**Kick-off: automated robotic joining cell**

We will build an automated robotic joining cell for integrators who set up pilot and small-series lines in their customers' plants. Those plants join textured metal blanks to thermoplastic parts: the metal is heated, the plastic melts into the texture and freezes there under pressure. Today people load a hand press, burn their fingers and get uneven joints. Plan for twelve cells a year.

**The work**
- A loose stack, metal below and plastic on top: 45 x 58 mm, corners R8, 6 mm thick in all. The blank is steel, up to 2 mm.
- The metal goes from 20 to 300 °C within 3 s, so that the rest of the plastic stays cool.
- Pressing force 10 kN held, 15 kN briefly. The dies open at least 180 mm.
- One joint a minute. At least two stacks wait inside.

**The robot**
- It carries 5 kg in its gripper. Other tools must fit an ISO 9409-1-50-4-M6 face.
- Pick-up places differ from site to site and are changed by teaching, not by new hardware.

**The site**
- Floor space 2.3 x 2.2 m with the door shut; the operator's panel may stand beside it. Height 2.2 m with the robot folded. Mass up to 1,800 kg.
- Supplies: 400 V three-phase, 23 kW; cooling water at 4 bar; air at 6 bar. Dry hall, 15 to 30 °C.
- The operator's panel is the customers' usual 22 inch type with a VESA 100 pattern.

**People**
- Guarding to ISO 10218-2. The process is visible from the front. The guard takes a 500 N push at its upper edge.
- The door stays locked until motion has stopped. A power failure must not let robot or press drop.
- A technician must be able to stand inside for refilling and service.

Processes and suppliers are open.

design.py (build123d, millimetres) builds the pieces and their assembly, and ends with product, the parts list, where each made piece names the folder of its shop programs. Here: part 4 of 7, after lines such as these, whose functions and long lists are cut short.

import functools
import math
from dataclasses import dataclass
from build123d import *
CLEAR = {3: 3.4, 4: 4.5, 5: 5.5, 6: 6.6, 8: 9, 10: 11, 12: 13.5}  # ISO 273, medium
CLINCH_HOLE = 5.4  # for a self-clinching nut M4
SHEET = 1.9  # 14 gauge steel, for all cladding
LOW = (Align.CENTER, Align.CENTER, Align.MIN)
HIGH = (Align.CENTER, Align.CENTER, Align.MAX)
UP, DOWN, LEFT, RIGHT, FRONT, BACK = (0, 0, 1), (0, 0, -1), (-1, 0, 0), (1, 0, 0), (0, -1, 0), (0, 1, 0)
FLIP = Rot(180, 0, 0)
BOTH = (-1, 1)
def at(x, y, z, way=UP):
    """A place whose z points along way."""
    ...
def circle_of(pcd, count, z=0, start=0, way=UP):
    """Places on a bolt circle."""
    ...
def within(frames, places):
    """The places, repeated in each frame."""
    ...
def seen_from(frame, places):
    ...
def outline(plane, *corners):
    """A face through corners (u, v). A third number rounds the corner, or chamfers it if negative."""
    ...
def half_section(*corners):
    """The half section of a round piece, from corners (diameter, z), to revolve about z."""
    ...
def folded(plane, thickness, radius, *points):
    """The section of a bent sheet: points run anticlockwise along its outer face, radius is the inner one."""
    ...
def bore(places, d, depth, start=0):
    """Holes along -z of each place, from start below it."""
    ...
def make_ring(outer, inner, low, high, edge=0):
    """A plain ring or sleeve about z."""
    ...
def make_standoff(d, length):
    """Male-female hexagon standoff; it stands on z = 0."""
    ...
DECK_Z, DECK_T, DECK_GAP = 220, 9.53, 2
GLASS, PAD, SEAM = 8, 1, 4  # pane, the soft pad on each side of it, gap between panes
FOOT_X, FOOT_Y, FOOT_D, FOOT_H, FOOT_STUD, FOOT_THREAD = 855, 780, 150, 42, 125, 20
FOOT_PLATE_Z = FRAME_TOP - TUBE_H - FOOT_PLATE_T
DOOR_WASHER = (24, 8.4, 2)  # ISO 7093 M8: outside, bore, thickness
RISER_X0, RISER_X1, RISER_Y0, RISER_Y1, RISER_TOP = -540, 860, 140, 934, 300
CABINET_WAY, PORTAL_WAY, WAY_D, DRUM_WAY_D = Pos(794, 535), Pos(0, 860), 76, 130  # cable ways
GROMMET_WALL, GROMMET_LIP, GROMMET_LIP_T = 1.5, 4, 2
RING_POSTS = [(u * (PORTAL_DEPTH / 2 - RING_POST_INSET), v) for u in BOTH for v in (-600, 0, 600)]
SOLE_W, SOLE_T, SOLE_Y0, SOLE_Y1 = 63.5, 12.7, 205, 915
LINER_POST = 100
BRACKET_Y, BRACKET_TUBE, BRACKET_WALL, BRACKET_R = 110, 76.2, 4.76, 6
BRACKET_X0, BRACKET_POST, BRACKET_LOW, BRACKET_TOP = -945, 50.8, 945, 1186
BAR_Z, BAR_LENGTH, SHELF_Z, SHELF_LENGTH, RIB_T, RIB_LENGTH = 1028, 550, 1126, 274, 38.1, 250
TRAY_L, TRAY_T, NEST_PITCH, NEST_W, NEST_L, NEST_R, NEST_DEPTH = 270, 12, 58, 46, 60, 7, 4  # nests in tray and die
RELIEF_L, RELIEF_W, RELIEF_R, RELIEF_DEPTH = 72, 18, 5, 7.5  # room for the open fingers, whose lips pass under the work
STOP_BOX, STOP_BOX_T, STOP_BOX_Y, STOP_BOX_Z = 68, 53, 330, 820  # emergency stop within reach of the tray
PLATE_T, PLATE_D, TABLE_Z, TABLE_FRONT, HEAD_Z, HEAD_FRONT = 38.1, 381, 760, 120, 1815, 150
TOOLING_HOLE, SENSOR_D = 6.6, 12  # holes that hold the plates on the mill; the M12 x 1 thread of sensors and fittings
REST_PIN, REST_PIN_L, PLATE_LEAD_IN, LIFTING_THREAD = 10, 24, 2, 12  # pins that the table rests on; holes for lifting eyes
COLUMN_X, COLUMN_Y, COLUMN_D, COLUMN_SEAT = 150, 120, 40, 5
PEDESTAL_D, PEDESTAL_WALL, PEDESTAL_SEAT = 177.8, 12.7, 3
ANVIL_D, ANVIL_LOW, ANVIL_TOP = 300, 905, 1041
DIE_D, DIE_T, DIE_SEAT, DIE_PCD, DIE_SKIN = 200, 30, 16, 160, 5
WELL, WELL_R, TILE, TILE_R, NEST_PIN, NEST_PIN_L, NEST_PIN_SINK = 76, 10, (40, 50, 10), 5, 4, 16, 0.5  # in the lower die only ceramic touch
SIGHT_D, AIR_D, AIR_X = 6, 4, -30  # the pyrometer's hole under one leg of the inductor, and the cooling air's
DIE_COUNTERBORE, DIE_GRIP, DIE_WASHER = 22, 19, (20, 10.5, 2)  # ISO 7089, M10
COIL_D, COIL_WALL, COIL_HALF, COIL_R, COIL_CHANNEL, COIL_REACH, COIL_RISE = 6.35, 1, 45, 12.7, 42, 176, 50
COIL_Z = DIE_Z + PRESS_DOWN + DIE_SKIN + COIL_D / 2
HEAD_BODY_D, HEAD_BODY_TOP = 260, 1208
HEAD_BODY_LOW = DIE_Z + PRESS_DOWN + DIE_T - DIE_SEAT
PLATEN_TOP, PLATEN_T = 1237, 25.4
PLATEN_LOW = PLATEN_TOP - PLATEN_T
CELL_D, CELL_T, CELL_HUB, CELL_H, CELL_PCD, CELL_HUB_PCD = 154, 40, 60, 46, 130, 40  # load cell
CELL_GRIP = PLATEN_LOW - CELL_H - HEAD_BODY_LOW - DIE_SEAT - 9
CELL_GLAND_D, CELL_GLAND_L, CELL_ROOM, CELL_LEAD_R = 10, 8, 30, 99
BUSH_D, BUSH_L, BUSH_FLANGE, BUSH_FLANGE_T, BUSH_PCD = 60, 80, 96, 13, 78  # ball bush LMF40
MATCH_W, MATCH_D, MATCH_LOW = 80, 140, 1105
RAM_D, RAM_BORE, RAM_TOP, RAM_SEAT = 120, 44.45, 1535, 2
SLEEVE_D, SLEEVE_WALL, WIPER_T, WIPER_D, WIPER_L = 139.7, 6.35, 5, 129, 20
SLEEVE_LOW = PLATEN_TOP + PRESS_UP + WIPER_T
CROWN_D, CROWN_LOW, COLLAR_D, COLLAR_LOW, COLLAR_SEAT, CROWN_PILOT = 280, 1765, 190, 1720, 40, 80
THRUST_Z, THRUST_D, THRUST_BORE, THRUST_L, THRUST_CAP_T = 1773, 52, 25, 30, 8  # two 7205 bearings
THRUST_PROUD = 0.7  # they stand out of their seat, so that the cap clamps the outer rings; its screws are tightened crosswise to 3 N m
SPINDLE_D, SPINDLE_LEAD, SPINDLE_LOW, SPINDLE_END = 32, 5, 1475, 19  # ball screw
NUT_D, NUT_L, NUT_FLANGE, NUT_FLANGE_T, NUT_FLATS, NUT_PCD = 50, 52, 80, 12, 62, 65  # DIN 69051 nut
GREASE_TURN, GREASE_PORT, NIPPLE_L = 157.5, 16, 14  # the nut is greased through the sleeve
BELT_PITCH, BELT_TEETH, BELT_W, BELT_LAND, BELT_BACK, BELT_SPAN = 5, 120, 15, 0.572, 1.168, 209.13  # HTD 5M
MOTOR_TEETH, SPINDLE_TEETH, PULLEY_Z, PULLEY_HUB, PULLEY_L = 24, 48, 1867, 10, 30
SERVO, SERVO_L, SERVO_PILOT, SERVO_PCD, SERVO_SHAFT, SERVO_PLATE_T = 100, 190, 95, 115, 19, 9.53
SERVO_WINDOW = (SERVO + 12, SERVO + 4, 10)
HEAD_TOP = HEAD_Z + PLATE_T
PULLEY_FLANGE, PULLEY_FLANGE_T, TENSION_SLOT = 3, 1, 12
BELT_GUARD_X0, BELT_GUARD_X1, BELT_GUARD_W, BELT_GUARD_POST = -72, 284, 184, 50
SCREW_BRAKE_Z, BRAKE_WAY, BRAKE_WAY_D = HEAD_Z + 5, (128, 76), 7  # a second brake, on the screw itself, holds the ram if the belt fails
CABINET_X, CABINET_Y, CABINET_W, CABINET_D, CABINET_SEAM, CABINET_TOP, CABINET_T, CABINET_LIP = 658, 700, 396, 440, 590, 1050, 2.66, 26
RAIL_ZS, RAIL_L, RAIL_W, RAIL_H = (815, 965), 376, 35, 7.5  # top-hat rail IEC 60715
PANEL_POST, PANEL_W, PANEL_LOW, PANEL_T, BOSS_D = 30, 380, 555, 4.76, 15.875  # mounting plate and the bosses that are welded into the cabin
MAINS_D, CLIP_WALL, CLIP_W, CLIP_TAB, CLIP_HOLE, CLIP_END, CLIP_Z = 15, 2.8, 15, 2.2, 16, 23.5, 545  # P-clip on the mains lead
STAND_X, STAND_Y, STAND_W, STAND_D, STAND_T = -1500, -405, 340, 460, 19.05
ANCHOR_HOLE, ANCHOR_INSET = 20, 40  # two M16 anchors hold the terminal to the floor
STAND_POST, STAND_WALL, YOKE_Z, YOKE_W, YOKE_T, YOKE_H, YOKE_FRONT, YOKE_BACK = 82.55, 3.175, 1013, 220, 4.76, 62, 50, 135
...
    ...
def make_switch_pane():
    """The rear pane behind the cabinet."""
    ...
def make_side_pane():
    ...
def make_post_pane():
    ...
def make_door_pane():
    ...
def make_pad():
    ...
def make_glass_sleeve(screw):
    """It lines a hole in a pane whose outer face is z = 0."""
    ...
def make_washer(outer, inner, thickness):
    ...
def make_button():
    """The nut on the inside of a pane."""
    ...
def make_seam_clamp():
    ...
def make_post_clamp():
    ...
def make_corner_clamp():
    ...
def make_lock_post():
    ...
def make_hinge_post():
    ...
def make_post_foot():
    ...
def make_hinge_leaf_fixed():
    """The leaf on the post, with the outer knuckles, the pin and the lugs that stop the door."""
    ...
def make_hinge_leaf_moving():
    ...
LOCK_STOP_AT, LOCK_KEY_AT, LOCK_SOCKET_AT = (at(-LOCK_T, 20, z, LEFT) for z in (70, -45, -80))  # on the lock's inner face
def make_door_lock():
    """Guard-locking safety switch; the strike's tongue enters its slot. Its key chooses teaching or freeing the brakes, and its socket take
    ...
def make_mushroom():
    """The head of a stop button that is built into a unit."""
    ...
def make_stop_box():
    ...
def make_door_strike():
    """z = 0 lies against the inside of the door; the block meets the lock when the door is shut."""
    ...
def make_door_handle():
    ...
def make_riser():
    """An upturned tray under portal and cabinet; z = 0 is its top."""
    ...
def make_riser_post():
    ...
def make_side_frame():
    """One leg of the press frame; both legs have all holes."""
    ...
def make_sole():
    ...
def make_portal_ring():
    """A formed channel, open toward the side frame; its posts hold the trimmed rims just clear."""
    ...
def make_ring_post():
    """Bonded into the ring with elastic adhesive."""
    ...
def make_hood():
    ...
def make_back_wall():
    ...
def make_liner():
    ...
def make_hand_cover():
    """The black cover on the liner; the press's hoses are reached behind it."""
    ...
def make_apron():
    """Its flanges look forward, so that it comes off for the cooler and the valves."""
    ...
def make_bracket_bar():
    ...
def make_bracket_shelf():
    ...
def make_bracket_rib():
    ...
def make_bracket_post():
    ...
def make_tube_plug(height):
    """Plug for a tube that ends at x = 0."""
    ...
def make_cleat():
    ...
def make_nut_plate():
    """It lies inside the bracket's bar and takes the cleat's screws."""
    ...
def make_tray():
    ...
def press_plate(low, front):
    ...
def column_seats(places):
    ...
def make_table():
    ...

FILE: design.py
def make_head_plate():
    with BuildPart() as plate:
        add(press_plate(HEAD_Z, HEAD_FRONT))
        column_seats([column * at(0, 0, HEAD_Z, DOWN) for column in COLUMNS_AT])
        bore([Pos(*BRAKE_WAY, HEAD_TOP)], BRAKE_WAY_D, PLATE_T)
        bore([Pos(0, 0, HEAD_TOP)], CROWN_PILOT, PLATE_T)
        with BuildSketch(Plane.XY.offset(HEAD_TOP)):
            with Locations((BELT_SPAN, 0)):
                RectangleRounded(*SERVO_WINDOW)
        extrude(amount=-PLATE_T, mode=Mode.SUBTRACT)
        CROWN_BOLTS.tapped(PRESS_AT, HEAD_Z - CROWN_LOW - 11, 27)
        TENSION_SCREWS.tapped(PRESS_AT, SERVO_PLATE_T, 21)
        bore(seen_from(PRESS_AT, BELT_GUARD_POSTS), BELT_GUARD_SCREWS.d, 15)
    return plate.part


def make_pedestal():
    return make_ring(PEDESTAL_D, PEDESTAL_D - 2 * PEDESTAL_WALL, TABLE_Z - PEDESTAL_SEAT, ANVIL_LOW + PEDESTAL_SEAT)


def make_anvil():
    floor, seat = ANVIL_TOP - DIE_SEAT, ANVIL_LOW + PEDESTAL_SEAT
    with BuildPart() as anvil:
        revolve(half_section((0, ANVIL_ROOF), (100, ANVIL_ROOF), (100, seat), (PEDESTAL_D + 0.4, seat), (PEDESTAL_D + 0.4, ANVIL_LOW, -0.5), (ANVIL_D, ANVIL_LOW, -3), (ANVIL_D, ANVIL_TOP, -5),
                             (DIE_D + 0.1, ANVIL_TOP, -1), (DIE_D + 0.1, floor), (0, floor)), Axis.Z)
        bore(seen_from(PRESS_AT, [PYROMETER_AT, AIR_FITTING_AT]), SENSOR_D, floor - ANVIL_ROOF)
        ANVIL_BOLTS.tapped(PRESS_AT, seat - TABLE_Z + PLATE_T, 41)
        DIE_SCREWS.tapped(PRESS_AT, DIE_GRIP, 22)
    return anvil.part


def die_blank():
    with BuildPart() as die:
        revolve(half_section((0, -DIE_T), (DIE_D, -DIE_T, -1), (DIE_D, 0, -1), (0, 0)), Axis.Z)
        bore(circle_of(DIE_PCD, 4, 0, 45), CLEAR[10], DIE_T)
        bore(circle_of(DIE_PCD, 4, 0, 45), DIE_COUNTERBORE, DIE_T - DIE_GRIP + DIE_WASHER[2])
    return die.part

def make_lower_die():
    """The blank lies on a tile between six pins, in a well that takes the fingers and the cooling air."""
    with BuildPart() as die:
        add(die_blank())
        with BuildSketch():
            RectangleRounded(WELL, WELL, WELL_R)
        extrude(amount=-RELIEF_DEPTH, mode=Mode.SUBTRACT)
        with BuildSketch():
            RectangleRounded(TILE[0] + 0.2, TILE[1] + 0.2, TILE_R)
        extrude(amount=-NEST_DEPTH - TILE[2], mode=Mode.SUBTRACT)
        bore(NEST_PINS, NEST_PIN + 0.1, NEST_PIN_L + NEST_PIN_SINK)
        bore([Pos(COIL_R, 0, 0)], SIGHT_D, DIE_T)
        bore([Pos(AIR_X, 0, 0)], AIR_D, DIE_T)
    return die.part


def make_nest_tile():
    """z = 0 is the face that the blank lies on."""
    with BuildPart() as tile:
        with BuildSketch():
            RectangleRounded(*TILE[:2], TILE_R)
        extrude(amount=-TILE[2])
        bore([Pos(COIL_R, 0, 0)], SIGHT_D, TILE[2])
    return tile.part


def make_nest_pin():
    with BuildPart() as pin:
        revolve(half_section((0, -NEST_PIN_L), (NEST_PIN, -NEST_PIN_L, -0.3), (NEST_PIN, 0, -1.2), (0, 0)), Axis.Z)
    return pin.part


def make_upper_die():
    with BuildPart() as die:
        add(die_blank())
        with BuildSketch(Plane.XY.offset(-DIE_SKIN)):
            with Locations((-COIL_HALF - COIL_CHANNEL / 2, 0)):
                RectangleRounded(DIE_D, COIL_CHANNEL, 10, align=(Align.MIN, Align.CENTER))
        extrude(amount=-DIE_T, mode=Mode.SUBTRACT)
    return die.part


def make_inductor():
    """A water-cooled hairpin; outside the die both legs turn aside and rise into the matching unit."""
    with BuildPart() as coil:
        with BuildLine() as path:
            for side in (COIL_R, -COIL_R):
                x = COIL_KNEE.X + side
                FilletPolyline((x, COIL_KNEE.Y, COIL_RISE), (x, COIL_KNEE.Y, 0), (x, side, 0), (-COIL_HALF, side, 0), radius=COIL_R)
            ThreePointArc((-COIL_HALF, COIL_R, 0), (-COIL_HALF - COIL_R, 0, 0), (-COIL_HALF, -COIL_R, 0))
        with BuildSketch(Plane.XY.offset(COIL_RISE)):
            with Locations((COIL_KNEE.X + COIL_R, COIL_KNEE.Y)):
                Circle(COIL_D / 2)
                Circle(COIL_D / 2 - COIL_WALL, mode=Mode.SUBTRACT)
        sweep(path=path.wire())
    return coil.part


def make_concentrator():
    """It straddles the inductor's legs and fills the channel, so that the head body backs the die's skin."""
    with BuildPart() as core:
        with Locations((0, 0, -COIL_D / 2)):
            Box(2 * COIL_HALF - 10, COIL_CHANNEL - 0.2, DIE_T - DIE_SKIN, align=LOW)
        with Locations(*[(0, v * COIL_R, 0) for v in BOTH]):
            Box(2 * COIL_HALF, COIL_D + 0.2, COIL_D, mode=Mode.SUBTRACT)
    return core.part


def make_head_body():
    seat, floor, room = HEAD_BODY_LOW + DIE_SEAT, PLATEN_LOW - CELL_H, CELL_D + 2 * CELL_ROOM
    with BuildPart() as body:
        revolve(half_section((0, seat), (DIE_D + 0.1, seat), (DIE_D + 0.1, HEAD_BODY_LOW, -1), (HEAD_BODY_D, HEAD_BODY_LOW, -5), (HEAD_BODY_D, HEAD_BODY_TOP, -3), (room, HEAD_BODY_TOP, -1),
                             (room, floor), (0, floor)), Axis.Z)
        HEAD_BODY_SCREWS.counterbored(PRESS_AT, floor - seat)
        DIE_SCREWS.tapped(PRESS_AT, DIE_GRIP, 22)
    return body.part


def make_load_cell():
    """Its rim is screwed under the platen; the tool hangs on its hub."""
    low = PLATEN_LOW - CELL_T
    with BuildPart() as cell:
        revolve(half_section((0, PLATEN_LOW - CELL_H), (CELL_HUB, PLATEN_LOW - CELL_H), (CELL_HUB, low + 2), (108, low + 2), (108, low), (CELL_D, low, -1), (CELL_D, PLATEN_LOW, -1),
                             (108, PLATEN_LOW), (108, PLATEN_LOW - 2), (0, PLATEN_LOW - 2)), Axis.Z)
        with Locations(at(0, CELL_D / 2 - 1, PLATEN_LOW - CELL_T / 2, BACK)):
            Cylinder(CELL_GLAND_D / 2, CELL_GLAND_L + 1, align=LOW)
        CELL_SCREWS.counterbored(PRESS_AT, CELL_T)
        HEAD_BODY_SCREWS.tapped(PRESS_AT, CELL_GRIP, 20)
    return cell.part


def make_platen():
    wing, back, reach = COLUMN_X + BUSH_FLANGE / 2 + 4, COLUMN_Y + BUSH_FLANGE / 2 + 4, COIL_REACH + MATCH_W / 2
    with BuildPart() as platen:
        with BuildSketch(Plane.XY.offset(PLATEN_LOW)) as plan:
            Circle(HEAD_BODY_D / 2)
            add(outline(Plane.XY, (0, -MATCH_D / 2), (reach, -MATCH_D / 2, 10), (reach, back, 40), (-wing, back, 40), (-wing, 2 * COLUMN_Y - back, 40), (0, 2 * COLUMN_Y - back)))
            fillet(plan.vertices().filter_by(lambda corner: abs(corner.center().length - HEAD_BODY_D / 2) < 0.1), 10)
        extrude(amount=PLATEN_T)
        bore([Pos(0, 0, PLATEN_TOP)], RAM_D + 0.05, RAM_SEAT)
        bore(seen_from(PRESS_AT, lifted(COLUMNS_AT, PLATEN_TOP)), BUSH_D + 0.03, PLATEN_T)
        bore(seen_from(PRESS_AT, [CELL_WAY * Pos(0, 0, PLATEN_TOP)]), 9, PLATEN_T)
        RAM_SCREWS.counterbored(PRESS_AT, PLATEN_T)
        CELL_SCREWS.tapped(PRESS_AT, CELL_T - 9, 20)
        BUSH_SCREWS.tapped(PRESS_AT, BUSH_FLANGE_T, PLATEN_T)
        MATCH_SCREWS.passing(PRESS_AT, PLATEN_T)
    return platen.part


def make_column():
    low, top = TABLE_Z - COLUMN_SEAT, HEAD_Z + COLUMN_SEAT
    with BuildPart() as column:
        revolve(half_section((0, low + 30), (12, low + 30), (12, low), (COLUMN_D, low, -1), (COLUMN_D, top, -1), (12, top), (12, top - 30), (0, top - 30)), Axis.Z)
    return column.part


def make_ball_bush():
    top, bore_d = PLATEN_TOP + BUSH_FLANGE_T, COLUMN_D + 0.04
    with BuildPart() as bush:
        revolve(half_section((bore_d, top - BUSH_L), (BUSH_D, top - BUSH_L, -1), (BUSH_D, PLATEN_TOP), (BUSH_FLANGE, PLATEN_TOP), (BUSH_FLANGE, top, -1), (bore_d, top)), Axis.Z)
        BUSH_SCREWS.passing(COLUMNS_AT[0], BUSH_FLANGE_T)
    return bush.part


def make_matching_unit():
    """Transformer and capacitors, with two compression sockets for the inductor."""
    with BuildPart() as unit:
        with Locations((COIL_REACH, 0, MATCH_LOW)):
            Box(MATCH_W, MATCH_D, PLATEN_LOW - MATCH_LOW, align=LOW)
        fillet(unit.edges().filter_by(Axis.Z), 10)
        with Locations(*seen_from(PRESS_AT, lifted(COIL_ENDS, MATCH_LOW - COIL_Z - COIL_RISE))):
            Cylinder(8, 10, align=HIGH)
        bore(seen_from(PRESS_AT, COIL_ENDS), COIL_D, 30)
        MATCH_SCREWS.tapped(PRESS_AT, PLATEN_T, 14)
    return unit.part


def make_ram():
    low, seat = PLATEN_TOP - RAM_SEAT, RAM_TOP - NUT_L + NUT_FLANGE_T - 2
    with BuildPart() as ram:
        revolve(half_section((RAM_BORE, low), (RAM_D, low, -0.8), (RAM_D, RAM_TOP, -2), (NUT_D + 0.03, RAM_TOP, -0.8), (NUT_D + 0.03, seat), (RAM_BORE, seat)), Axis.Z)
        RAM_SCREWS.tapped(PRESS_AT, PLATEN_T - 9 - RAM_SEAT, 21)
        NUT_SCREWS.tapped(PRESS_AT, NUT_FLANGE_T, 18)
    return ram.part


def make_ball_nut():
    low, top, bore_d = RAM_TOP - NUT_L + NUT_FLANGE_T, RAM_TOP + NUT_FLANGE_T, SPINDLE_D + 0.1
    with BuildPart() as nut:
        revolve(half_section((bore_d, low), (NUT_D, low, -0.8), (NUT_D, RAM_TOP), (NUT_FLANGE, RAM_TOP), (NUT_FLANGE, top), (bore_d, top)), Axis.Z)
        with Locations((0, 0, low)):
            Box(NUT_FLANGE + 2, NUT_FLATS, NUT_L, align=LOW, mode=Mode.INTERSECT)
        with Locations(*seen_from(PRESS_AT, lifted([GREASE_AT], NUT_FLANGE / 2 - 1))):
            Cylinder(3.5, NIPPLE_L + 1, align=LOW)  # grease nipple
        NUT_SCREWS.passing(PRESS_AT, NUT_FLANGE_T)
    return nut.part


def shaft_key(d, low):
    """A parallel key, DIN 6885, 6 x 6, where it stands out of a shaft."""
    with Locations((d / 2, 0, low)):
        Box(5, 6, PULLEY_L - 4, align=LOW)


def make_ball_screw():
    """As sold with its end machined: bearing journal, thread for the lock nut, flats for the brake, keyed pulley seat."""
    top = PULLEY_Z + PULLEY_L
    with BuildPart() as screw:
        revolve(half_section((0, SPINDLE_LOW), (SPINDLE_D, SPINDLE_LOW, -2), (SPINDLE_D, THRUST_Z), (THRUST_BORE, THRUST_Z), (THRUST_BORE, SCREW_BRAKE_Z, -0.4), (BRAKE_BORE, SCREW_BRAKE_Z),
                             (BRAKE_BORE, PULLEY_Z, -0.5), (SPINDLE_END, PULLEY_Z), (SPINDLE_END, top, -1), (0, top)), Axis.Z)
        with Locations(*[(0, v * (BRAKE_FLATS / 2 + 2), SCREW_BRAKE_Z) for v in BOTH]):
            Box(BRAKE_BORE, 4, PULLEY_Z - SCREW_BRAKE_Z, align=LOW, mode=Mode.SUBTRACT)
        shaft_key(SPINDLE_END, PULLEY_Z + 2)
    return screw.part


def make_brake_spacer():
    """It keeps the brake's disc on its flats, under the pulley."""
    return make_ring(31.75, BRAKE_BORE + 0.5, SMALL.brake_l + 1, PULLEY_Z - SCREW_BRAKE_Z)


def make_thrust_inner():
    with BuildPart() as ring:
        revolve(half_section((THRUST_BORE, 0), (35, 0), (35, 6), (42, 8), (42, THRUST_L - 8), (35, THRUST_L - 6), (35, THRUST_L), (THRUST_BORE, THRUST_L)), Axis.Z)
    return ring.part


def make_thrust_outer():
    with BuildPart() as ring:
        revolve(half_section((THRUST_D, 0, -0.6), (THRUST_D, THRUST_L, -0.6), (39, THRUST_L), (39, THRUST_L - 7), (42.1, THRUST_L - 7.95), (42.1, 7.95), (39, 7), (39, 0)), Axis.Z)
    return ring.part


def make_lock_nut():
    """KM5, M25 x 1.5."""
    with BuildPart() as nut:
        revolve(half_section((THRUST_BORE, 0), (32, 0), (38, 1.7), (38, 7), (THRUST_BORE, 7)), Axis.Z)
        with PolarLocations(19, 4):
            Box(4, 5, 7, align=LOW, mode=Mode.SUBTRACT)
    return nut.part


def make_thrust_cap():
    with BuildPart() as cap:
        add(make_ring(92, 44, THRUST_Z - THRUST_CAP_T, THRUST_Z, 0.5))
        THRUST_SCREWS.passing(PRESS_AT, THRUST_CAP_T)
    return cap.part


def make_crown():
    """The cylinder's head: it carries the sleeve and the screw's bearings."""
    seat, mouth, shoulder, pilot, tube = COLLAR_LOW + COLLAR_SEAT, THRUST_Z + THRUST_PROUD, THRUST_Z + THRUST_L, SCREW_BRAKE_Z, SLEEVE_D + 0.2
    with BuildPart() as crown:
        revolve(half_section((tube, COLLAR_LOW, -1), (COLLAR_D, COLLAR_LOW, -3), (COLLAR_D, CROWN_LOW), (CROWN_D, CROWN_LOW, -4), (CROWN_D, HEAD_Z, -1), (CROWN_PILOT - 0.15, HEAD_Z), (CROWN_PILOT - 0.15, pilot, -1),
                             (44, pilot), (44, shoulder), (THRUST_D, shoulder), (THRUST_D, mouth, -0.8), (100, mouth), (100, seat), (tube, seat)), Axis.Z)
        CROWN_BOLTS.counterbored(PRESS_AT, HEAD_Z - CROWN_LOW)
        THRUST_SCREWS.tapped(PRESS_AT, THRUST_CAP_T + THRUST_PROUD, 17)
        SCREW_BRAKE_SCREWS.tapped(PRESS_AT, SMALL.brake_l, 10)
        SLEEVE_SCREWS.passing(PRESS_AT, (COLLAR_D - SLEEVE_D) / 2 + 1)
    return crown.part


def make_sleeve():
    top, inside = COLLAR_LOW + COLLAR_SEAT, SLEEVE_D - 2 * SLEEVE_WALL
    with BuildPart() as sleeve:
        revolve(half_section((WIPER_D, SLEEVE_LOW, -0.5), (SLEEVE_D, SLEEVE_LOW), (SLEEVE_D, top), (inside, top), (inside, SLEEVE_LOW + WIPER_L), (WIPER_D, SLEEVE_LOW + WIPER_L)), Axis.Z)
        SLEEVE_SCREWS.tapped(PRESS_AT, (COLLAR_D - SLEEVE_D) / 2 - 1, SLEEVE_WALL + 2)
        WIPER_SCREWS.tapped(PRESS_AT, -1, SLEEVE_WALL + 1)
        bore(seen_from(PRESS_AT, SWITCHES_AT), SENSOR_D, SLEEVE_WALL + 2, -1)
        bore(seen_from(PRESS_AT, lifted([GREASE_AT], SLEEVE_D / 2)), GREASE_PORT, SLEEVE_WALL + 2, -1)
    return sleeve.part


def make_grease_plug():
    """Rubber, drawn free: its hole squeezes it."""
    with BuildPart() as plug:
        revolve(half_section((0, -5), (GREASE_PORT + 0.6, -5, -0.5), (GREASE_PORT + 0.6, 0), (GREASE_PORT + 4, 0), (GREASE_PORT + 4, 1.5, 1), (0, 1.5)), Axis.Z)
    return plug.part


def make_wiper():
    """Scraper and upper buffer in one; the tips of two screws keep it in the sleeve."""
    low, top, seat = SLEEVE_LOW - WIPER_T, SLEEVE_LOW + WIPER_L - 1, WIPER_D - 0.2
    with BuildPart() as wiper:
        revolve(half_section((RAM_D + 0.3, low, -1), (SLEEVE_D, low, -1), (SLEEVE_D, SLEEVE_LOW), (seat, SLEEVE_LOW), (seat, top, -0.8), (RAM_D + 0.3, top, -0.8)), Axis.Z)
        bore(seen_from(PRESS_AT, WIPER_SCREWS.places), 4.2, SLEEVE_WALL, SLEEVE_WALL - 2)
    return wiper.part


def make_sensor(inside, outside):
    """A barrel with an M12 x 1 thread and a lock nut on z = 0."""
    with BuildPart() as sensor:
        with BuildSketch():
            RegularPolygon(8.5, 6, major_radius=False)
        extrude(amount=4)
        revolve(half_section((0, -inside), (SENSOR_D, -inside), (SENSOR_D, outside, -1), (0, outside)), Axis.Z)
    return sensor.part


def make_servo():
    with BuildPart() as servo:
        Box(SERVO, SERVO, SERVO_L - 50, align=HIGH)
        chamfer(servo.edges().filter_by(Axis.Z), 8)
        Cylinder(SERVO / 2 - 4, SERVO_L, align=HIGH)  # brake and encoder
        Cylinder(SERVO_PILOT / 2, 3, align=LOW)
        bore([Pos(0, 0, 3)], SERVO_SHAFT + 0.1, 13)
        bore([Location()], 60, 100, 10)
        SERVO_SCREWS.tapped(SERVO_AT, SERVO_PLATE_T, 14)
    return servo.part


def make_servo_rotor():
    seat = PULLEY_Z - HEAD_TOP
    with BuildPart() as rotor:
        revolve(half_section((0, -109.9), (59.9, -109.9), (59.9, -10.1), (SERVO_SHAFT, -10.1), (SERVO_SHAFT, seat + PULLEY_L, -1), (0, seat + PULLEY_L)), Axis.Z)
        shaft_key(SERVO_SHAFT, seat + 2)
    return rotor.part


def make_servo_plate():
    """Its slots let the belt be tensioned."""
    with BuildPart() as plate:
        with BuildSketch():
            RectangleRounded(SERVO + 26, 170, 10)
            Circle(SERVO_PILOT / 2 + 0.15, mode=Mode.SUBTRACT)
            with Locations(*[tuple(place.position)[:2] for place in seen_from(SERVO_AT, TENSION_SCREWS.places)]):
                SlotCenterToCenter(TENSION_SLOT, CLEAR[8], mode=Mode.SUBTRACT)
        extrude(amount=SERVO_PLATE_T)
        SERVO_SCREWS.passing(SERVO_AT, SERVO_PLATE_T)
    return plate.part


def pulley_r(teeth):
    return teeth * BELT_PITCH / (2 * math.pi) - BELT_LAND


def set_screw_at(shaft):
    return at(-shaft / 2 - 6, 0, PULLEY_HUB / 2, LEFT)


def make_set_screw(d=5, length=6):
    """ISO 4026."""
    with BuildPart() as screw:
        revolve(half_section((0, -length), (d, -length, -0.12 * d), (d, 0), (0, 0)), Axis.Z)
        with BuildSketch():
            RegularPolygon(d / 4, 6, major_radius=False)
        extrude(amount=-2.4, mode=Mode.SUBTRACT)
    return screw.part


def make_pulley(teeth, shaft, flanges):
    with BuildPart() as pulley:
        Cylinder(shaft / 2 + 7, PULLEY_HUB, align=LOW)
        with BuildSketch(Plane.XY.offset(PULLEY_HUB)):
            Circle(pulley_r(teeth))
            with PolarLocations(pulley_r(teeth) - 0.6, teeth):
                Circle(1.55, mode=Mode.SUBTRACT)
        extrude(amount=PULLEY_L - PULLEY_HUB)
        with Locations(*[(0, 0, z) for z in (PULLEY_HUB, PULLEY_L - PULLEY_FLANGE_T)[:flanges]]):
            Cylinder(pulley_r(teeth) + PULLEY_FLANGE, PULLEY_FLANGE_T, align=LOW)
        Hole(shaft / 2)
        with Locations((shaft / 2, 0, 0)):
            Box(5.4, 6, PULLEY_L, align=LOW, mode=Mode.SUBTRACT)
        bore([set_screw_at(shaft)], 5, 9, -2)
    return pulley.part


def make_belt():
    """The belt's back."""
    big, small = pulley_r(SPINDLE_TEETH), pulley_r(MOTOR_TEETH)
    sine = (big - small) / BELT_SPAN
    with BuildPart() as belt:
        with BuildSketch(Plane.XY.offset(PULLEY_Z + PULLEY_HUB + 2.5)):
            for grown, mode in ((BELT_LAND + BELT_BACK, Mode.ADD), (0, Mode.SUBTRACT)):
                wheels = [(0, big + grown), (BELT_SPAN, small + grown)]
                for x, r in wheels:
                    with Locations((x, 0)):
                        Circle(r, mode=mode)
                Polygon(*[(x + r * sine, v * r * math.sqrt(1 - sine**2)) for v in BOTH for x, r in wheels[::-v]], align=None, mode=mode)
        extrude(amount=BELT_W)
    return belt.part


def make_belt_guard():
    """An upturned tray under the hood."""
    drop, relief, half = 1 - BELT_GUARD_POST - SHEET, 2 * SHEET + 1, BELT_GUARD_W / 2
    with BuildPart() as guard:
        extrude(folded(Plane.YZ.offset(BELT_GUARD_X0 + relief), SHEET, SHEET, (half, drop), (half, 0), (-half, 0), (-half, drop)), amount=BELT_GUARD_X1 - BELT_GUARD_X0 - 2 * relief, dir=RIGHT)
        extrude(folded(Plane.XZ.offset(half - relief), SHEET, SHEET, (BELT_GUARD_X1, drop), (BELT_GUARD_X1, 0), (BELT_GUARD_X0, 0), (BELT_GUARD_X0, drop)), amount=2 * (half - relief), dir=BACK)
        BELT_GUARD_SCREWS.passing(BELT_GUARD_AT, SHEET)
    return guard.part


# ---------------------------------------------------------------- pieces: cabinet and bought units


def cabinet_wrap(low, top, back=False):
    """Two walls in one, or the back between its two lips; the lips on the right take the door."""
    x, y = CABINET_W / 2, CABINET_D / 2
    line = [(x, y - CABINET_LIP), (x, y), (-x, y), (-x, y - CABINET_LIP)] if back else [(-x, y - CABINET_LIP), (-x, -y), (x, -y), (x, CABINET_LIP - y)]
    with BuildPart() as wrap:
        extrude(folded(Plane.XY.offset(low), CABINET_T, CABINET_T, *line), amount=top - low, dir=UP)
        bore(seen_from(CABINET_AT, DOOR_SCREWS.places), CLINCH_HOLE, CABINET_T, SHEET)
        bore(seen_from(CABINET_AT, [MAIN_SWITCH_AT]), PANEL_HOLE, CABINET_T)
    return wrap.part


def make_cabinet_base():
    return cabinet_wrap(RISER_TOP, CABINET_SEAM)


def make_cabinet_top():
    return cabinet_wrap(CABINET_SEAM, CABINET_TOP - CABINET_T)


def make_cabinet_back():
    return cabinet_wrap(RISER_TOP, CABINET_TOP - CABINET_T, back=True)


def cabinet_plate(inset):
    with BuildPart() as plate:
        with BuildSketch():
            RectangleRounded(CABINET_W - 2 * inset, CABINET_D - 2 * inset, 2 * CABINET_T - inset)
        extrude(amount=CABINET_T)
    return plate.part


def make_cabinet_floor():
    frame = CABINET_AT * RISER_AT
    with BuildPart() as floor:
        add(cabinet_plate(CABINET_T))
        CABINET_SCREWS.passing(frame, CABINET_T)
        GENERATOR_SCREWS.passing(frame, CABINET_T, TAB_T)
        bore(seen_from(CABINET_AT, lifted([CABINET_WAY], CABINET_T)), WAY_D, CABINET_T)
    return floor.part


def make_cabinet_lid():
    return cabinet_plate(0)


def make_cabinet_door():
    half = CABINET_D / 2 - 5
    with BuildPart() as door:
        extrude(outline(Plane.XY, (-half, RISER_TOP + 3), (half, RISER_TOP + 3), (half, CABINET_TOP - 3), (-half, CABINET_TOP - 3)), amount=SHEET, dir=UP)
        with BuildSketch():  # vents
            with Locations((0, RISER_TOP + 130), (0, CABINET_SEAM + 150)), GridLocations(110, 16, 3, 6):
                SlotOverall(90, 8)
        extrude(amount=SHEET, mode=Mode.SUBTRACT)
        DOOR_SCREWS.passing(CABINET_DOOR_AT, SHEET)
        FAN_SCREWS.passing(CABINET_DOOR_AT, SHEET)
    return door.part


@functools.cache
def make_cabinet_boss():
    with BuildPart() as boss:
        Cylinder(BOSS_D / 2, PANEL_POST, align=LOW)
        bore([Pos(0, 0, PANEL_POST)], PANEL_SCREWS.d, 16)
    return boss.part


def make_clinch_nut():
    with BuildPart() as nut:
        revolve(half_section((4, -0.9), (CLINCH_HOLE, -0.9), (CLINCH_HOLE, 0), (7.9, 0), (7.9, 2), (4, 2)), Axis.Z)
    return nut.part


def make_mains_clip():
    """Band and rubber lining as one."""
    r = MAINS_D / 2 + CLIP_WALL
    with BuildPart() as clip:
        Box(CLIP_END, CLIP_W, CLIP_TAB, align=(Align.MIN, Align.CENTER, Align.MIN))
        with Locations((0, 0, r)):
            Cylinder(r, CLIP_W, rotation=(90, 0, 0))
            Cylinder(MAINS_D / 2, CLIP_W, rotation=(90, 0, 0), mode=Mode.SUBTRACT)
        bore([Pos(CLIP_HOLE, 0, CLIP_TAB)], 6.4, CLIP_TAB)
    return clip.part


def make_mounting_plate():
    half = PANEL_W / 2
    with BuildPart() as plate:
        extrude(outline(Plane.XY, (-half, PANEL_LOW), (half, PANEL_LOW), (half, CABINET_TOP - 10), (-half, CABINET_TOP - 10)), amount=PANEL_T, dir=UP)
        PANEL_SCREWS.passing(PANEL_AT, PANEL_T)
        UNIT_SCREWS.tapped(PANEL_AT, TAB_T, PANEL_T)
        RAIL_SCREWS.tapped(PANEL_AT, 1, PANEL_T)
    return plate.part


def make_top_hat_rail():
    """IEC 60715, 35 x 7.5."""
    half = [(13.5, 0), (13.5, RAIL_H - 1), (RAIL_W / 2, RAIL_H - 1), (RAIL_W / 2, RAIL_H), (12.5, RAIL_H), (12.5, 1)]
    with BuildPart() as rail:
        extrude(outline(Plane.YZ, *half, *[(-y, z) for y, z in half[::-1]]), amount=RAIL_L / 2, both=True)
        RAIL_SCREWS.passing(RAILS_AT[0], 1)
    return rail.part


def make_rail_device(width, height, depth):
    """A case that clips over the rail, stepped for a row of terminals above and below."""
    with BuildPart() as device:
        with Locations((0, 0, 4)):
            Box(width, height, depth * 0.6, align=LOW)
            Box(width, height * 0.55, depth, align=LOW)
        Box(width, RAIL_W, RAIL_H, align=LOW, mode=Mode.SUBTRACT)
    return device.part


def make_unit(size, screw, fan=True):
    """A case on two flanges; most have a fan's grille in one side."""
    width, depth, height = size
    with BuildPart() as unit:
        Box(width, depth, height, align=LOW)
        fillet(unit.edges().filter_by(Axis.Z), 4)
        Box(width + 2 * FOOT_TAB, depth, TAB_T, align=LOW)
        if fan:
            bore([at(0, depth / 2, height / 2, BACK)], 0.7 * min(width, height), 2)
        bore(feet_of(size), CLEAR[screw], TAB_T)
    return unit.part


def make_fan():
    """It lies against the inside of the door, z = 0, and blows in through the lower vents."""
    with BuildPart() as fan:
        with BuildSketch():
            RectangleRounded(FAN, FAN, 6)
            Circle(FAN / 2 - 3, mode=Mode.SUBTRACT)
        extrude(amount=-FAN_T)
        with Locations((0, 0, -3)):
            Cylinder(22, FAN_T - 3, align=HIGH)
        with Locations((0, 0, -FAN_T / 2)), PolarLocations(FAN / 4 + 9, 7):
            Box(FAN / 2 - 21, 26, 1.5, rotation=(40, 0, 0))
        FAN_SCREWS.tapped(FAN_AT, SHEET, 12)
    return fan.part


def make_grommet(hole, panel):
    """It lines a hole in a panel whose upper face is z = 0."""
    inner, lip = hole - 2 * GROMMET_WALL, hole + 2 * GROMMET_LIP
    with BuildPart() as grommet:
        revolve(half_section((inner, GROMMET_LIP_T), (lip, GROMMET_LIP_T), (lip, 0), (hole, 0), (hole, -panel), (lip, -panel), (lip, -panel - GROMMET_LIP_T), (inner, -panel - GROMMET_LIP_T)), Axis.Z)
    return grommet.part


def make_panel_switch(plate, neck, knob, panel):
    """Main switch or stop button in a 22 mm hole; z = 0 is the panel's face, and neck the height of its plate."""
    with BuildPart() as switch:
        revolve(half_section((0, -panel - 40), (22, -panel - 40), (22, 0), (plate, 0), (plate, neck, -1), (22, neck), (22, neck + 12), (knob, neck + 12), (knob, neck + 24, 5), (0, neck + 26)), Axis.Z)
    return switch.part


# ---------------------------------------------------------------- pieces: terminal


def make_stand_foot():
    with BuildPart() as foot:
        with BuildSketch():
            RectangleRounded(STAND_W, STAND_D, 40)
            with Locations(*[(u * (STAND_W / 2 - ANCHOR_INSET), u * (STAND_D / 2 - ANCHOR_INSET)) for u in BOTH]):
                Circle(ANCHOR_HOLE / 2, mode=Mode.SUBTRACT)
        extrude(amount=STAND_T)
    return foot.part


def make_stand_post():
    with BuildPart() as post:
        add(make_ring(STAND_POST, STAND_POST - 2 * STAND_WALL, STAND_T, YOKE_Z))
        bore(POST_WAYS, POST_WAY_D, 2 * STAND_WALL)  # the cables enter below, and the stop button's leaves above
    return post.part


def make_cable_bush():
    """It lines a hole in the stand's post or in the deck."""
    inner, lip = POST_WAY_D - 2 * GROMMET_WALL, POST_WAY_D + GROMMET_LIP
    with BuildPart() as bush:
        revolve(half_section((inner, -8), (POST_WAY_D, -8, -0.8), (POST_WAY_D, 0), (lip, 0), (lip, GROMMET_LIP_T), (inner, GROMMET_LIP_T, 1)), Axis.Z)
    return bush.part


def make_yoke():
    half, top = YOKE_W / 2, YOKE_Z + YOKE_H
    with BuildPart() as yoke:
        extrude(folded(Plane.XZ.offset(YOKE_FRONT), YOKE_T, YOKE_T, (-half, top), (-half, YOKE_Z), (half, YOKE_Z), (half, top)), amount=YOKE_FRONT + YOKE_BACK, dir=BACK)
        fillet(yoke.edges().filter_by(Axis.X).group_by(Axis.Z)[-1], 20)
        with Locations(*seen_from(STAND_AT, KNOBS_AT)):
            Cylinder(LOCK_DISC_D / 2, YOKE_T, align=HIGH)  # a round ear backs each lining
        bore(seen_from(STAND_AT, KNOBS_AT), CLEAR[KNOB_THREAD], YOKE_T)
        bore(seen_from(STAND_AT, [STOP_AT]), PANEL_HOLE, YOKE_T)
        bore([YOKE_WAY], YOKE_WAY_D, YOKE_T)
    return yoke.part


def make_cradle():
    """The screen's back plate, with an ear at each end of the tilt axis."""
    half, top = YOKE_W / 2 - YOKE_T - LOCK_STACK, 26
    neck = half - 2 * CRADLE_T - 1
    with BuildPart() as cradle:
        extrude(folded(Plane.XY.offset(-CRADLE_EAR), CRADLE_T, CRADLE_T, (half, -CRADLE_EAR), (half, CRADLE_BACK), (-half, CRADLE_BACK), (-half, -CRADLE_EAR)), amount=CRADLE_EAR + top, dir=UP)
        fillet(cradle.edges().filter_by(Axis.X).group_by(Axis.Y)[0], 14)
        extrude(outline(Plane.XZ.offset(-CRADLE_BACK), (-neck, top), (neck, top), (VESA / 2 + 20, CRADLE_TOP, 10), (-VESA / 2 - 20, CRADLE_TOP, 10)), amount=CRADLE_T, dir=FRONT)
        bore(seen_from(TILT_AT, KNOBS_AT), CLEAR[KNOB_THREAD], CRADLE_T, YOKE_T + LOCK_STACK)
        VESA_SCREWS.passing(TILT_AT, CRADLE_T)
    return cradle.part

def make_screen():
    """Panel computer with a VESA 100 pattern; z = 0 is its back."""
    with BuildPart() as screen:
        with BuildSketch():
            RectangleRounded(SCREEN_W, SCREEN_H, 22)
        extrude(amount=SCREEN_T)
        chamfer(screen.faces().sort_by(Axis.Z)[0].edges(), 14)
        fillet(screen.faces().sort_by(Axis.Z)[-1].edges(), 3)
        with Locations((0, DISPLAY_RISE, SCREEN_T)):
            Box(DISPLAY_W + 2.4, DISPLAY_H + 2.4, 2, align=HIGH, mode=Mode.SUBTRACT)
        with BuildSketch(Plane.XY.offset(SCREEN_T)):
            with Locations((0, (SCREEN_H / 2 + DISPLAY_RISE + DISPLAY_H / 2) / 2)):
                SlotOverall(*SENSOR_WINDOW)
        extrude(amount=-1, mode=Mode.SUBTRACT)
        VESA_SCREWS.tapped(SCREEN_AT, CRADLE_T, 10)
    return screen.part


def make_display():
    with BuildPart() as display:
        with Locations((0, DISPLAY_RISE, SCREEN_T)):
            Box(DISPLAY_W, DISPLAY_H, 2, align=HIGH)
    return display.part


def make_lock_disc():
    """Welded on an ear of the cradle, and tapped for the knob."""
    with BuildPart() as disc:
        revolve(half_section((KNOB_THREAD, 0), (LOCK_DISC_D, 0), (LOCK_DISC_D, LOCK_DISC_T, -0.5), (KNOB_THREAD, LOCK_DISC_T)), Axis.Z)
    return disc.part


def make_lining():
    return make_ring(LOCK_DISC_D, LINING_BORE, 0, LINING_T)


def make_knob():
    """Star knob with a threaded stud."""
    with BuildPart() as knob:
        revolve(half_section((0, -KNOB_STUD), (KNOB_THREAD, -KNOB_STUD, -0.8), (KNOB_THREAD, 0), (22, 0), (22, 17), (KNOB_D, 19), (KNOB_D, 32, 3), (0, 32)), Axis.Z)
        with Locations((0, 0, 14)), PolarLocations(KNOB_D / 2 + 5, 7):
            Cylinder(9, 20, align=LOW, mode=Mode.SUBTRACT)
    return knob.part


# ---------------------------------------------------------------- words of the product's description


def copies(name, count=1, skip=0):
    return [f"{name}-{skip + k + 1}" for k in range(count)]


def sized(axis, piece, count=1):
    """The copies of a piece in the drive of that axis (0 to 4), where each size of drive has its own."""
    return copies(f"{DRIVES[axis].label} {piece}", count, count * DRIVES[:axis].count(DRIVES[axis]))


def shared(axis, piece, count=1):
    """The same for a piece that all five drives share."""
    return copies(piece, count, count * axis)


def point(place):
    return [round(v, 3) for v in place.position]


def heading(place, way=UP):
    """Where a direction of that place points in the cell."""
    return [round(v, 6) for v in (place * Pos(*way)).position - place.position]


def put(names, travel, way=UP, frame=Location()):
    return {"put": [names] if isinstance(names, str) else names, "from": heading(frame, way), "travel": travel}


def put_each(name, places, travel, way=UP, skip=0):
    """Copies that each come along a direction of their own place; those that come the same way make one step."""
    steps = {}
    for copy, place in zip(copies(name, len(places), skip), places):
        steps.setdefault(tuple(heading(place, way)), []).append(copy)
    return [put(names, travel, towards) for towards, names in steps.items()]


def screw_in(name, first=0, count=None, clear=2):
    screws = SCREWS[name]
    return put_each(name, screws.places[first:][:count], screws.length + clear, skip=first)


def singly(name, count=None):
    """Screws that stand round something go in one by one."""
    return [step for k in range(count or len(SCREWS[name].places)) for step in screw_in(name, k, 1, 30)]


def group(name, first, *steps):
    """What is built aside, on its first copy or copies."""
    return {"group": name, "steps": [{"put": [first] if isinstance(first, str) else first}, *steps]}


def cable(d, finish, *runs, bend=4):
    """Each run is a body, a frame and corners in that frame; a corner is rounded to bend x d, as far as its legs allow."""
    corners = [(body, (frame * Pos(*corner)).position) for body, frame, *spots in runs for corner in spots]
    legs = [b[1] - a[1] for a, b in zip(corners, corners[1:])]
    through = [(*corners[0], legs[0])]
    room = lambda leg: leg.length * (0.9 if leg is legs[0] or leg is legs[-1] else 0.49)
    for (body, corner), before, after in zip(corners[1:], legs, legs[1:]):
        setback = min(bend * d * math.tan(math.radians(before.get_angle(after)) / 2), room(before), room(after))
        if setback > 0.5:
            through += [(body, corner - before.normalized() * setback, before), (body, corner + after.normalized() * setback, after)]
        else:
            through += [(body, corner, after)]
    through.append((*corners[-1], legs[-1]))
    return {"d": d, "finish": finish, "through": [[body, [round(v, 1) for v in spot], [round(v, 3) for v in way.normalized()]] for body, spot, way in through]}


SCREWS = {
    "Deck screw": DECK_SCREWS, "Drum bolt": DRUM_BOLTS, "Sole bolt": SOLE_BOLTS, "Glass screw": GLASS_SCREWS, "Ledge screw": LEDGE_SCREWS, "Clamp screw": CLAMP_SCREWS,
    "Post clamp screw": POST_CLAMP_SCREWS, "Pane screw": PANE_SCREWS, "Post screw": POST_SCREWS, "Hinge screw": HINGE_SCREWS, "Leaf screw": LEAF_SCREWS, "Handle screw": HANDLE_SCREWS,
    "Strike screw": STRIKE_SCREWS, "Lock screw": LOCK_SCREWS, "Ring screw": RING_SCREWS, "Table bolt": TABLE_BOLTS, "Head bolt": HEAD_BOLTS, "Hood screw": HOOD_SCREWS, "Wall screw": WALL_SCREWS,
    "Apron screw": APRON_SCREWS, "Liner screw": LINER_SCREWS, "Cleat screw": CLEAT_SCREWS, "Tray screw": TRAY_SCREWS, "Column bolt": COLUMN_BOLTS, "Anvil bolt": ANVIL_BOLTS, "Die screw": DIE_SCREWS,
    "Head body screw": HEAD_BODY_SCREWS, "Load cell screw": CELL_SCREWS, "Ram screw": RAM_SCREWS, "Bush screw": BUSH_SCREWS, "Matching unit screw": MATCH_SCREWS, "Ball nut screw": NUT_SCREWS,
    "Thrust cap screw": THRUST_SCREWS, "Crown bolt": CROWN_BOLTS, "Sleeve screw": SLEEVE_SCREWS, "Servo screw": SERVO_SCREWS, "Tension screw": TENSION_SCREWS, "Cooler screw": COOLER_SCREWS,
    "Generator screw": GENERATOR_SCREWS, "Unit screw": UNIT_SCREWS, "Rail screw": RAIL_SCREWS, "Cabinet screw": CABINET_SCREWS, "Mounting plate screw": PANEL_SCREWS, "Cabinet door screw": DOOR_SCREWS,
    "Wiper screw": WIPER_SCREWS, "Belt guard screw": BELT_GUARD_SCREWS, "Clip screw": CLIP_SCREWS, "Earth screw": EARTH_SCREWS, "Hatch screw": HATCH_SCREWS,
    "Fan screw": FAN_SCREWS, "Screen screw": VESA_SCREWS, "Drive plate bolt": PLATE_BOLTS, "Step screw": STEP_SCREWS, "Neck screw": NECK_SCREWS, "Spigot screw": SPIGOT_SCREWS,
    "Board screw": BOARD_SCREWS, "Cap screw": CAP_SCREWS, "Faceplate screw": FACEPLATE_SCREWS, "Slip ring screw": TOOL_RING_SCREWS, "Wrist cover screw": COVER_SCREWS, "Tool screw": TOOL_SCREWS,
    "Beam cover screw": BEAM_COVER_SCREWS, "Gripper plate screw": GRIPPER_PLATE_SCREWS, "Gripper screw": GRIPPER_SCREWS, "Finger screw": FINGER_SCREWS,
    "Setting bar screw": SETTING_SCREWS, "Seam clip screw": SEAM_CLIP_SCREWS, "Hand cover screw": HAND_COVER_SCREWS, "Stop box screw": STOP_BOX_SCREWS, "Valve screw": VALVE_SCREWS,
    "Screw brake screw": SCREW_BRAKE_SCREWS, "Cup screw": CUP_SCREWS,
    **{f"{drive.label} {kind} screw": sets[drive] for kind, sets in (("flange", FLANGE_SCREWS), ("output", OUTPUT_SCREWS), ("rotor", ROTOR_SCREWS), ("brake", BRAKE_SCREWS)) for drive in sets},
}

# ---------------------------------------------------------------- assembly

if __name__ == "__main__":
    pad, button, strip, bar, end_pane, side_pane, corner = make_pad(), make_button(), make_glazing_strip(), make_pane_bar(), make_end_pane(), make_side_pane(), make_skirt_corner()
    bearings_at = [case * Pos(0, 0, drive.wall - TAIL_BEARING[2]) for case, drive in zip(CASES, DRIVES)]
    seals_at = [case * Pos(0, 0, drive.rim) for case, drive in zip(CASES, DRIVES)]
    devices_at = {name: RAILS_AT[rail] * Pos(along, 0, 0) for name, (*_, rail, along) in RAIL_DEVICES.items()}
    devices = {name: make_rail_device(*sizes[:3]) for name, sizes in RAIL_DEVICES.items()}
    set_screws_at = [place * set_screw_at(shaft) for place, shaft in zip(PULLEYS_AT, (SPINDLE_END, SERVO_SHAFT))]
    switch_nuts_at = [MAIN_SWITCH_AT * Pos(0, 0, -CABINET_T), STOP_AT * Pos(0, 0, -YOKE_T)]
    yoke_discs_at, cradle_discs_at = (lifted(KNOBS_AT, -YOKE_T - stack) for stack in (LINING_T, LOCK_STACK))
    tube_bearings_at, ring_screw, clock_dowel = behind("cup_top", -TUBE_BEARING[2]), make_set_screw(*RING_SET_SCREW), make_dowel(CLOCK_PIN, CLOCK_PIN_L)
    grease_plug_at, large_sleeve, small_sleeve = GREASE_AT * Pos(0, 0, SLEEVE_D / 2), make_glass_sleeve(CLAMP_SCREWS.d), make_glass_sleeve(GLASS_SCREWS.d)
    plugs_at = [BAR_AT * Pos(BAR_LENGTH, 0, 0), SHELF_AT * Pos(SHELF_LENGTH, 0, 0), RIB_AT * Pos(RIB_LENGTH, 0, 0), UPRIGHT_AT * Pos(BRACKET_TOP - BRACKET_LOW, 0, 0), UPRIGHT_AT * Rot(0, 0, 180)]
    inner_pads_at, buttons_at = lifted(PANE_POINTS, -GLASS - PAD), [place * Pos(0, 0, -GLASS - PAD) * FLIP for place in CLAMP_POINTS + HINGE_POINTS]

    assembly = Compound(children=[
        FRONT_RAIL_AT * make_front_rail(),  # Front rail-1
        REAR_RAIL_AT * make_rear_rail(),  # Rear rail-1
        *[place * make_side_rail() for place in SIDE_RAILS_AT],  # Side rail
        DRUM_BEAMS_AT[0] * make_front_beam(),  # Front beam-1
        DRUM_BEAMS_AT[1] * make_middle_beam(),  # Middle beam-1
        BED_BEAM_AT * make_bed_beam(),  # Bed beam-1
        *[place * make_frame_bush() for place in FRAME_BUSHES_AT],  # Frame bush
        *[place * make_foot_plate() for place in lifted(CORNERS, FOOT_PLATE_Z)],  # Foot plate
        *[place * make_foot() for place in CORNERS],  # Levelling foot
        *[place * make_nut(FOOT_THREAD, 30, 10) for place in lifted(CORNERS, FOOT_PLATE_Z - 10)],  # Foot nut
        DECK_AT * make_front_left_deck(),  # Front left deck-1
        DECK_AT * make_front_right_deck(),  # Front right deck-1
        DECK_AT * make_rear_left_deck(),  # Rear left deck-1
        DECK_AT * make_rear_right_deck(),  # Rear right deck-1
        *[place * bar for place in BAYS],  # Pane bar
        *[place * strip for place in BAYS + [bay * Pos(0, GLASS + PAD, 0) for bay in BAYS]],  # Glazing strip
        DOOR_BAY * make_door_sill(),  # Door sill-1
        *[place * make_setting_bar() for place in BAYS],  # Setting bar
        SEAM_CLIP_AT * make_seam_clip(),  # Seam clip-1
        *[place * make_front_skirt() for place in SIDES[::2]],  # Front skirt
        *[place * make_side_skirt() for place in SIDES[1::2]],  # Side skirt
        *[place * corner for place in SKIRT_CORNERS_AT],  # Skirt corner
        *[place * make_front_light_guide() for place in SIDES[::2]],  # Front light guide
        *[place * make_side_light_guide() for place in SIDES[1::2]],  # Side light guide
        *[place * make_led_tape() for place in SIDES],  # LED tape
        *[place * make_front_ledge() for place in SIDES[::2]],  # Front ledge
        *[place * make_side_ledge() for place in SIDES[1::2]],  # Side ledge
        *[place * end_pane for place in PANES_AT[0:2] + PANES_AT[5:6]],  # End pane
        PANES_AT[4] * make_switch_pane(),  # Switch pane-1
        *[place * side_pane for place in PANES_AT[6:8]],  # Side pane
        PANES_AT[2] * make_post_pane(),  # Post pane-1
        DOOR_AT * make_door_pane(),  # Door pane-1
        *[place * pad for place in PANE_POINTS],  # Outer pad
        *[place * pad for place in inner_pads_at],  # Inner pad
        *[place * button for place in buttons_at],  # Button
        *[place * make_washer(*DOOR_WASHER) for place in WASHERS_AT],  # Door washer
        *[place * large_sleeve for place in LARGE_SLEEVES_AT],  # Large glass sleeve
        *[place * small_sleeve for place in SMALL_SLEEVES_AT],  # Small glass sleeve
        *[place * make_seam_clamp() for place in SEAM_CLAMPS_AT],  # Seam clamp
        *[place * make_corner_clamp() for place in CORNER_CLAMPS_AT],  # Corner clamp
        *[place * make_post_clamp() for place in POST_CLAMPS_AT],  # Post clamp
        POSTS_AT[0] * make_lock_post(),  # Lock post-1
        POSTS_AT[1] * make_hinge_post(),  # Hinge post-1
        *[place * make_post_foot() for place in POST_FEET_AT],  # Post foot
        *[place * make_hinge_leaf_fixed() for place in HINGES_AT],  # Hinge post leaf
        *[place * make_hinge_leaf_moving() for place in HINGES_AT],  # Hinge door leaf
        LOCK_AT * make_door_lock(),  # Door lock-1
        LOCK_AT * LOCK_STOP_AT * make_mushroom(),  # Lock stop button-1
        STRIKE_AT * make_door_strike(),  # Door strike-1
        HANDLE_AT * make_door_handle(),  # Door handle-1
        RISER_AT * make_riser(),  # Riser-1
        *[place * make_riser_post() for place in lifted(SOLE_BOLTS.places, DECK_Z - RISER_TOP - SOLE_T)],  # Riser post
        *[place * make_side_frame() for place in SIDE_FRAMES_AT],  # Side frame
        *[place * make_sole() for place in SOLES_AT],  # Sole
        *[place * make_dowel(REST_PIN, REST_PIN_L) for place in REST_PINS_AT],  # Rest pin
        STOP_BOX_AT * make_stop_box(),  # Stop box-1
        STOP_BOX_AT * Pos(0, 0, STOP_BOX_T) * make_mushroom(),  # Stop box button-1
        *[place * make_portal_ring() for place in RINGS_AT],  # Portal ring
        *[place * make_ring_post() for place in within(RINGS_AT, [Pos(u, v, 0) for u, v in RING_POSTS])],  # Ring post
        PORTAL_AT * make_hood(),  # Hood-1
        PORTAL_AT * make_back_wall(),  # Back wall-1
        LINER_AT * make_liner(),  # Liner-1
        HAND_COVER_AT * make_hand_cover(),  # Hand cover-1
        *[place * make_clinch_nut() for place in LINER_NUTS_AT],  # Liner nut
        *[place * make_standoff(6, LINER_POST) for place in LINER_POSTS],  # Liner post
        PORTAL_AT * make_apron(),  # Apron-1
        BAR_AT * make_bracket_bar(),  # Bracket bar-1
        SHELF_AT * make_bracket_shelf(),  # Bracket shelf-1
        RIB_AT * make_bracket_rib(),  # Bracket rib-1

        UPRIGHT_AT * make_bracket_post(),  # Bracket post-1
        *[place * make_tube_plug(BRACKET_TUBE) for place in plugs_at[:2]],  # Bar plug
        plugs_at[2] * make_tube_plug(RIB_T),  # Rib plug-1
        *[place * make_tube_plug(BRACKET_POST) for place in plugs_at[3:]],  # Post plug
        CLEAT_AT * make_cleat(),  # Cleat-1
        NUT_PLATE_AT * make_nut_plate(),  # Nut plate-1
        TRAY_AT * make_tray(),  # Tray-1
        PRESS_AT * make_table(),  # Table-1
        PRESS_AT * make_head_plate(),  # Head plate-1
        PRESS_AT * make_pedestal(),  # Pedestal-1
        PRESS_AT * make_anvil(),  # Anvil-1
        DIES_AT[0] * make_lower_die(),  # Lower die-1
        DIES_AT[0] * Pos(0, 0, -NEST_DEPTH) * make_nest_tile(),  # Nest tile-1
        *[place * make_nest_pin() for place in within(DIES_AT[:1], lifted(NEST_PINS, -NEST_PIN_SINK))],  # Nest pin
        AIR_FITTING_AT * make_fitting(),  # Die air fitting-1
        DIES_AT[1] * make_upper_die(),  # Upper die-1
        *[place * make_washer(*DIE_WASHER) for place in lifted(DIE_SCREWS.places, -DIE_WASHER[2])],  # Die washer
        COIL_AT * make_inductor(),  # Inductor-1
        COIL_AT * make_concentrator(),  # Flux concentrator-1
        PRESS_AT * make_head_body(),  # Head body-1
        PRESS_AT * make_load_cell(),  # Load cell-1
        PRESS_AT * make_platen(),  # Platen-1
        *[place * make_column() for place in COLUMNS_AT],  # Guide column
        *[place * make_ball_bush() for place in COLUMNS_AT],  # Ball bush
        PRESS_AT * make_matching_unit(),  # Matching unit-1
        PRESS_AT * make_ram(),  # Ram-1
        PRESS_AT * make_ball_nut(),  # Ball nut-1
        PRESS_AT * make_ball_screw(),  # Ball screw-1
        PRESS_AT * Pos(0, 0, THRUST_Z) * make_thrust_inner(),  # Thrust bearing inner-1
        PRESS_AT * Pos(0, 0, THRUST_Z) * make_thrust_outer(),  # Thrust bearing outer-1
        PRESS_AT * Pos(0, 0, THRUST_Z + THRUST_L) * make_lock_nut(),  # Lock nut-1
        PRESS_AT * make_thrust_cap(),  # Thrust cap-1
        SCREW_BRAKE_AT * make_brake(SMALL),  # Screw brake-1
        SCREW_BRAKE_AT * make_brake_disc(SMALL),  # Screw brake disc-1
        SCREW_BRAKE_AT * make_brake_spacer(),  # Brake spacer-1
        PRESS_AT * make_crown(),  # Crown-1
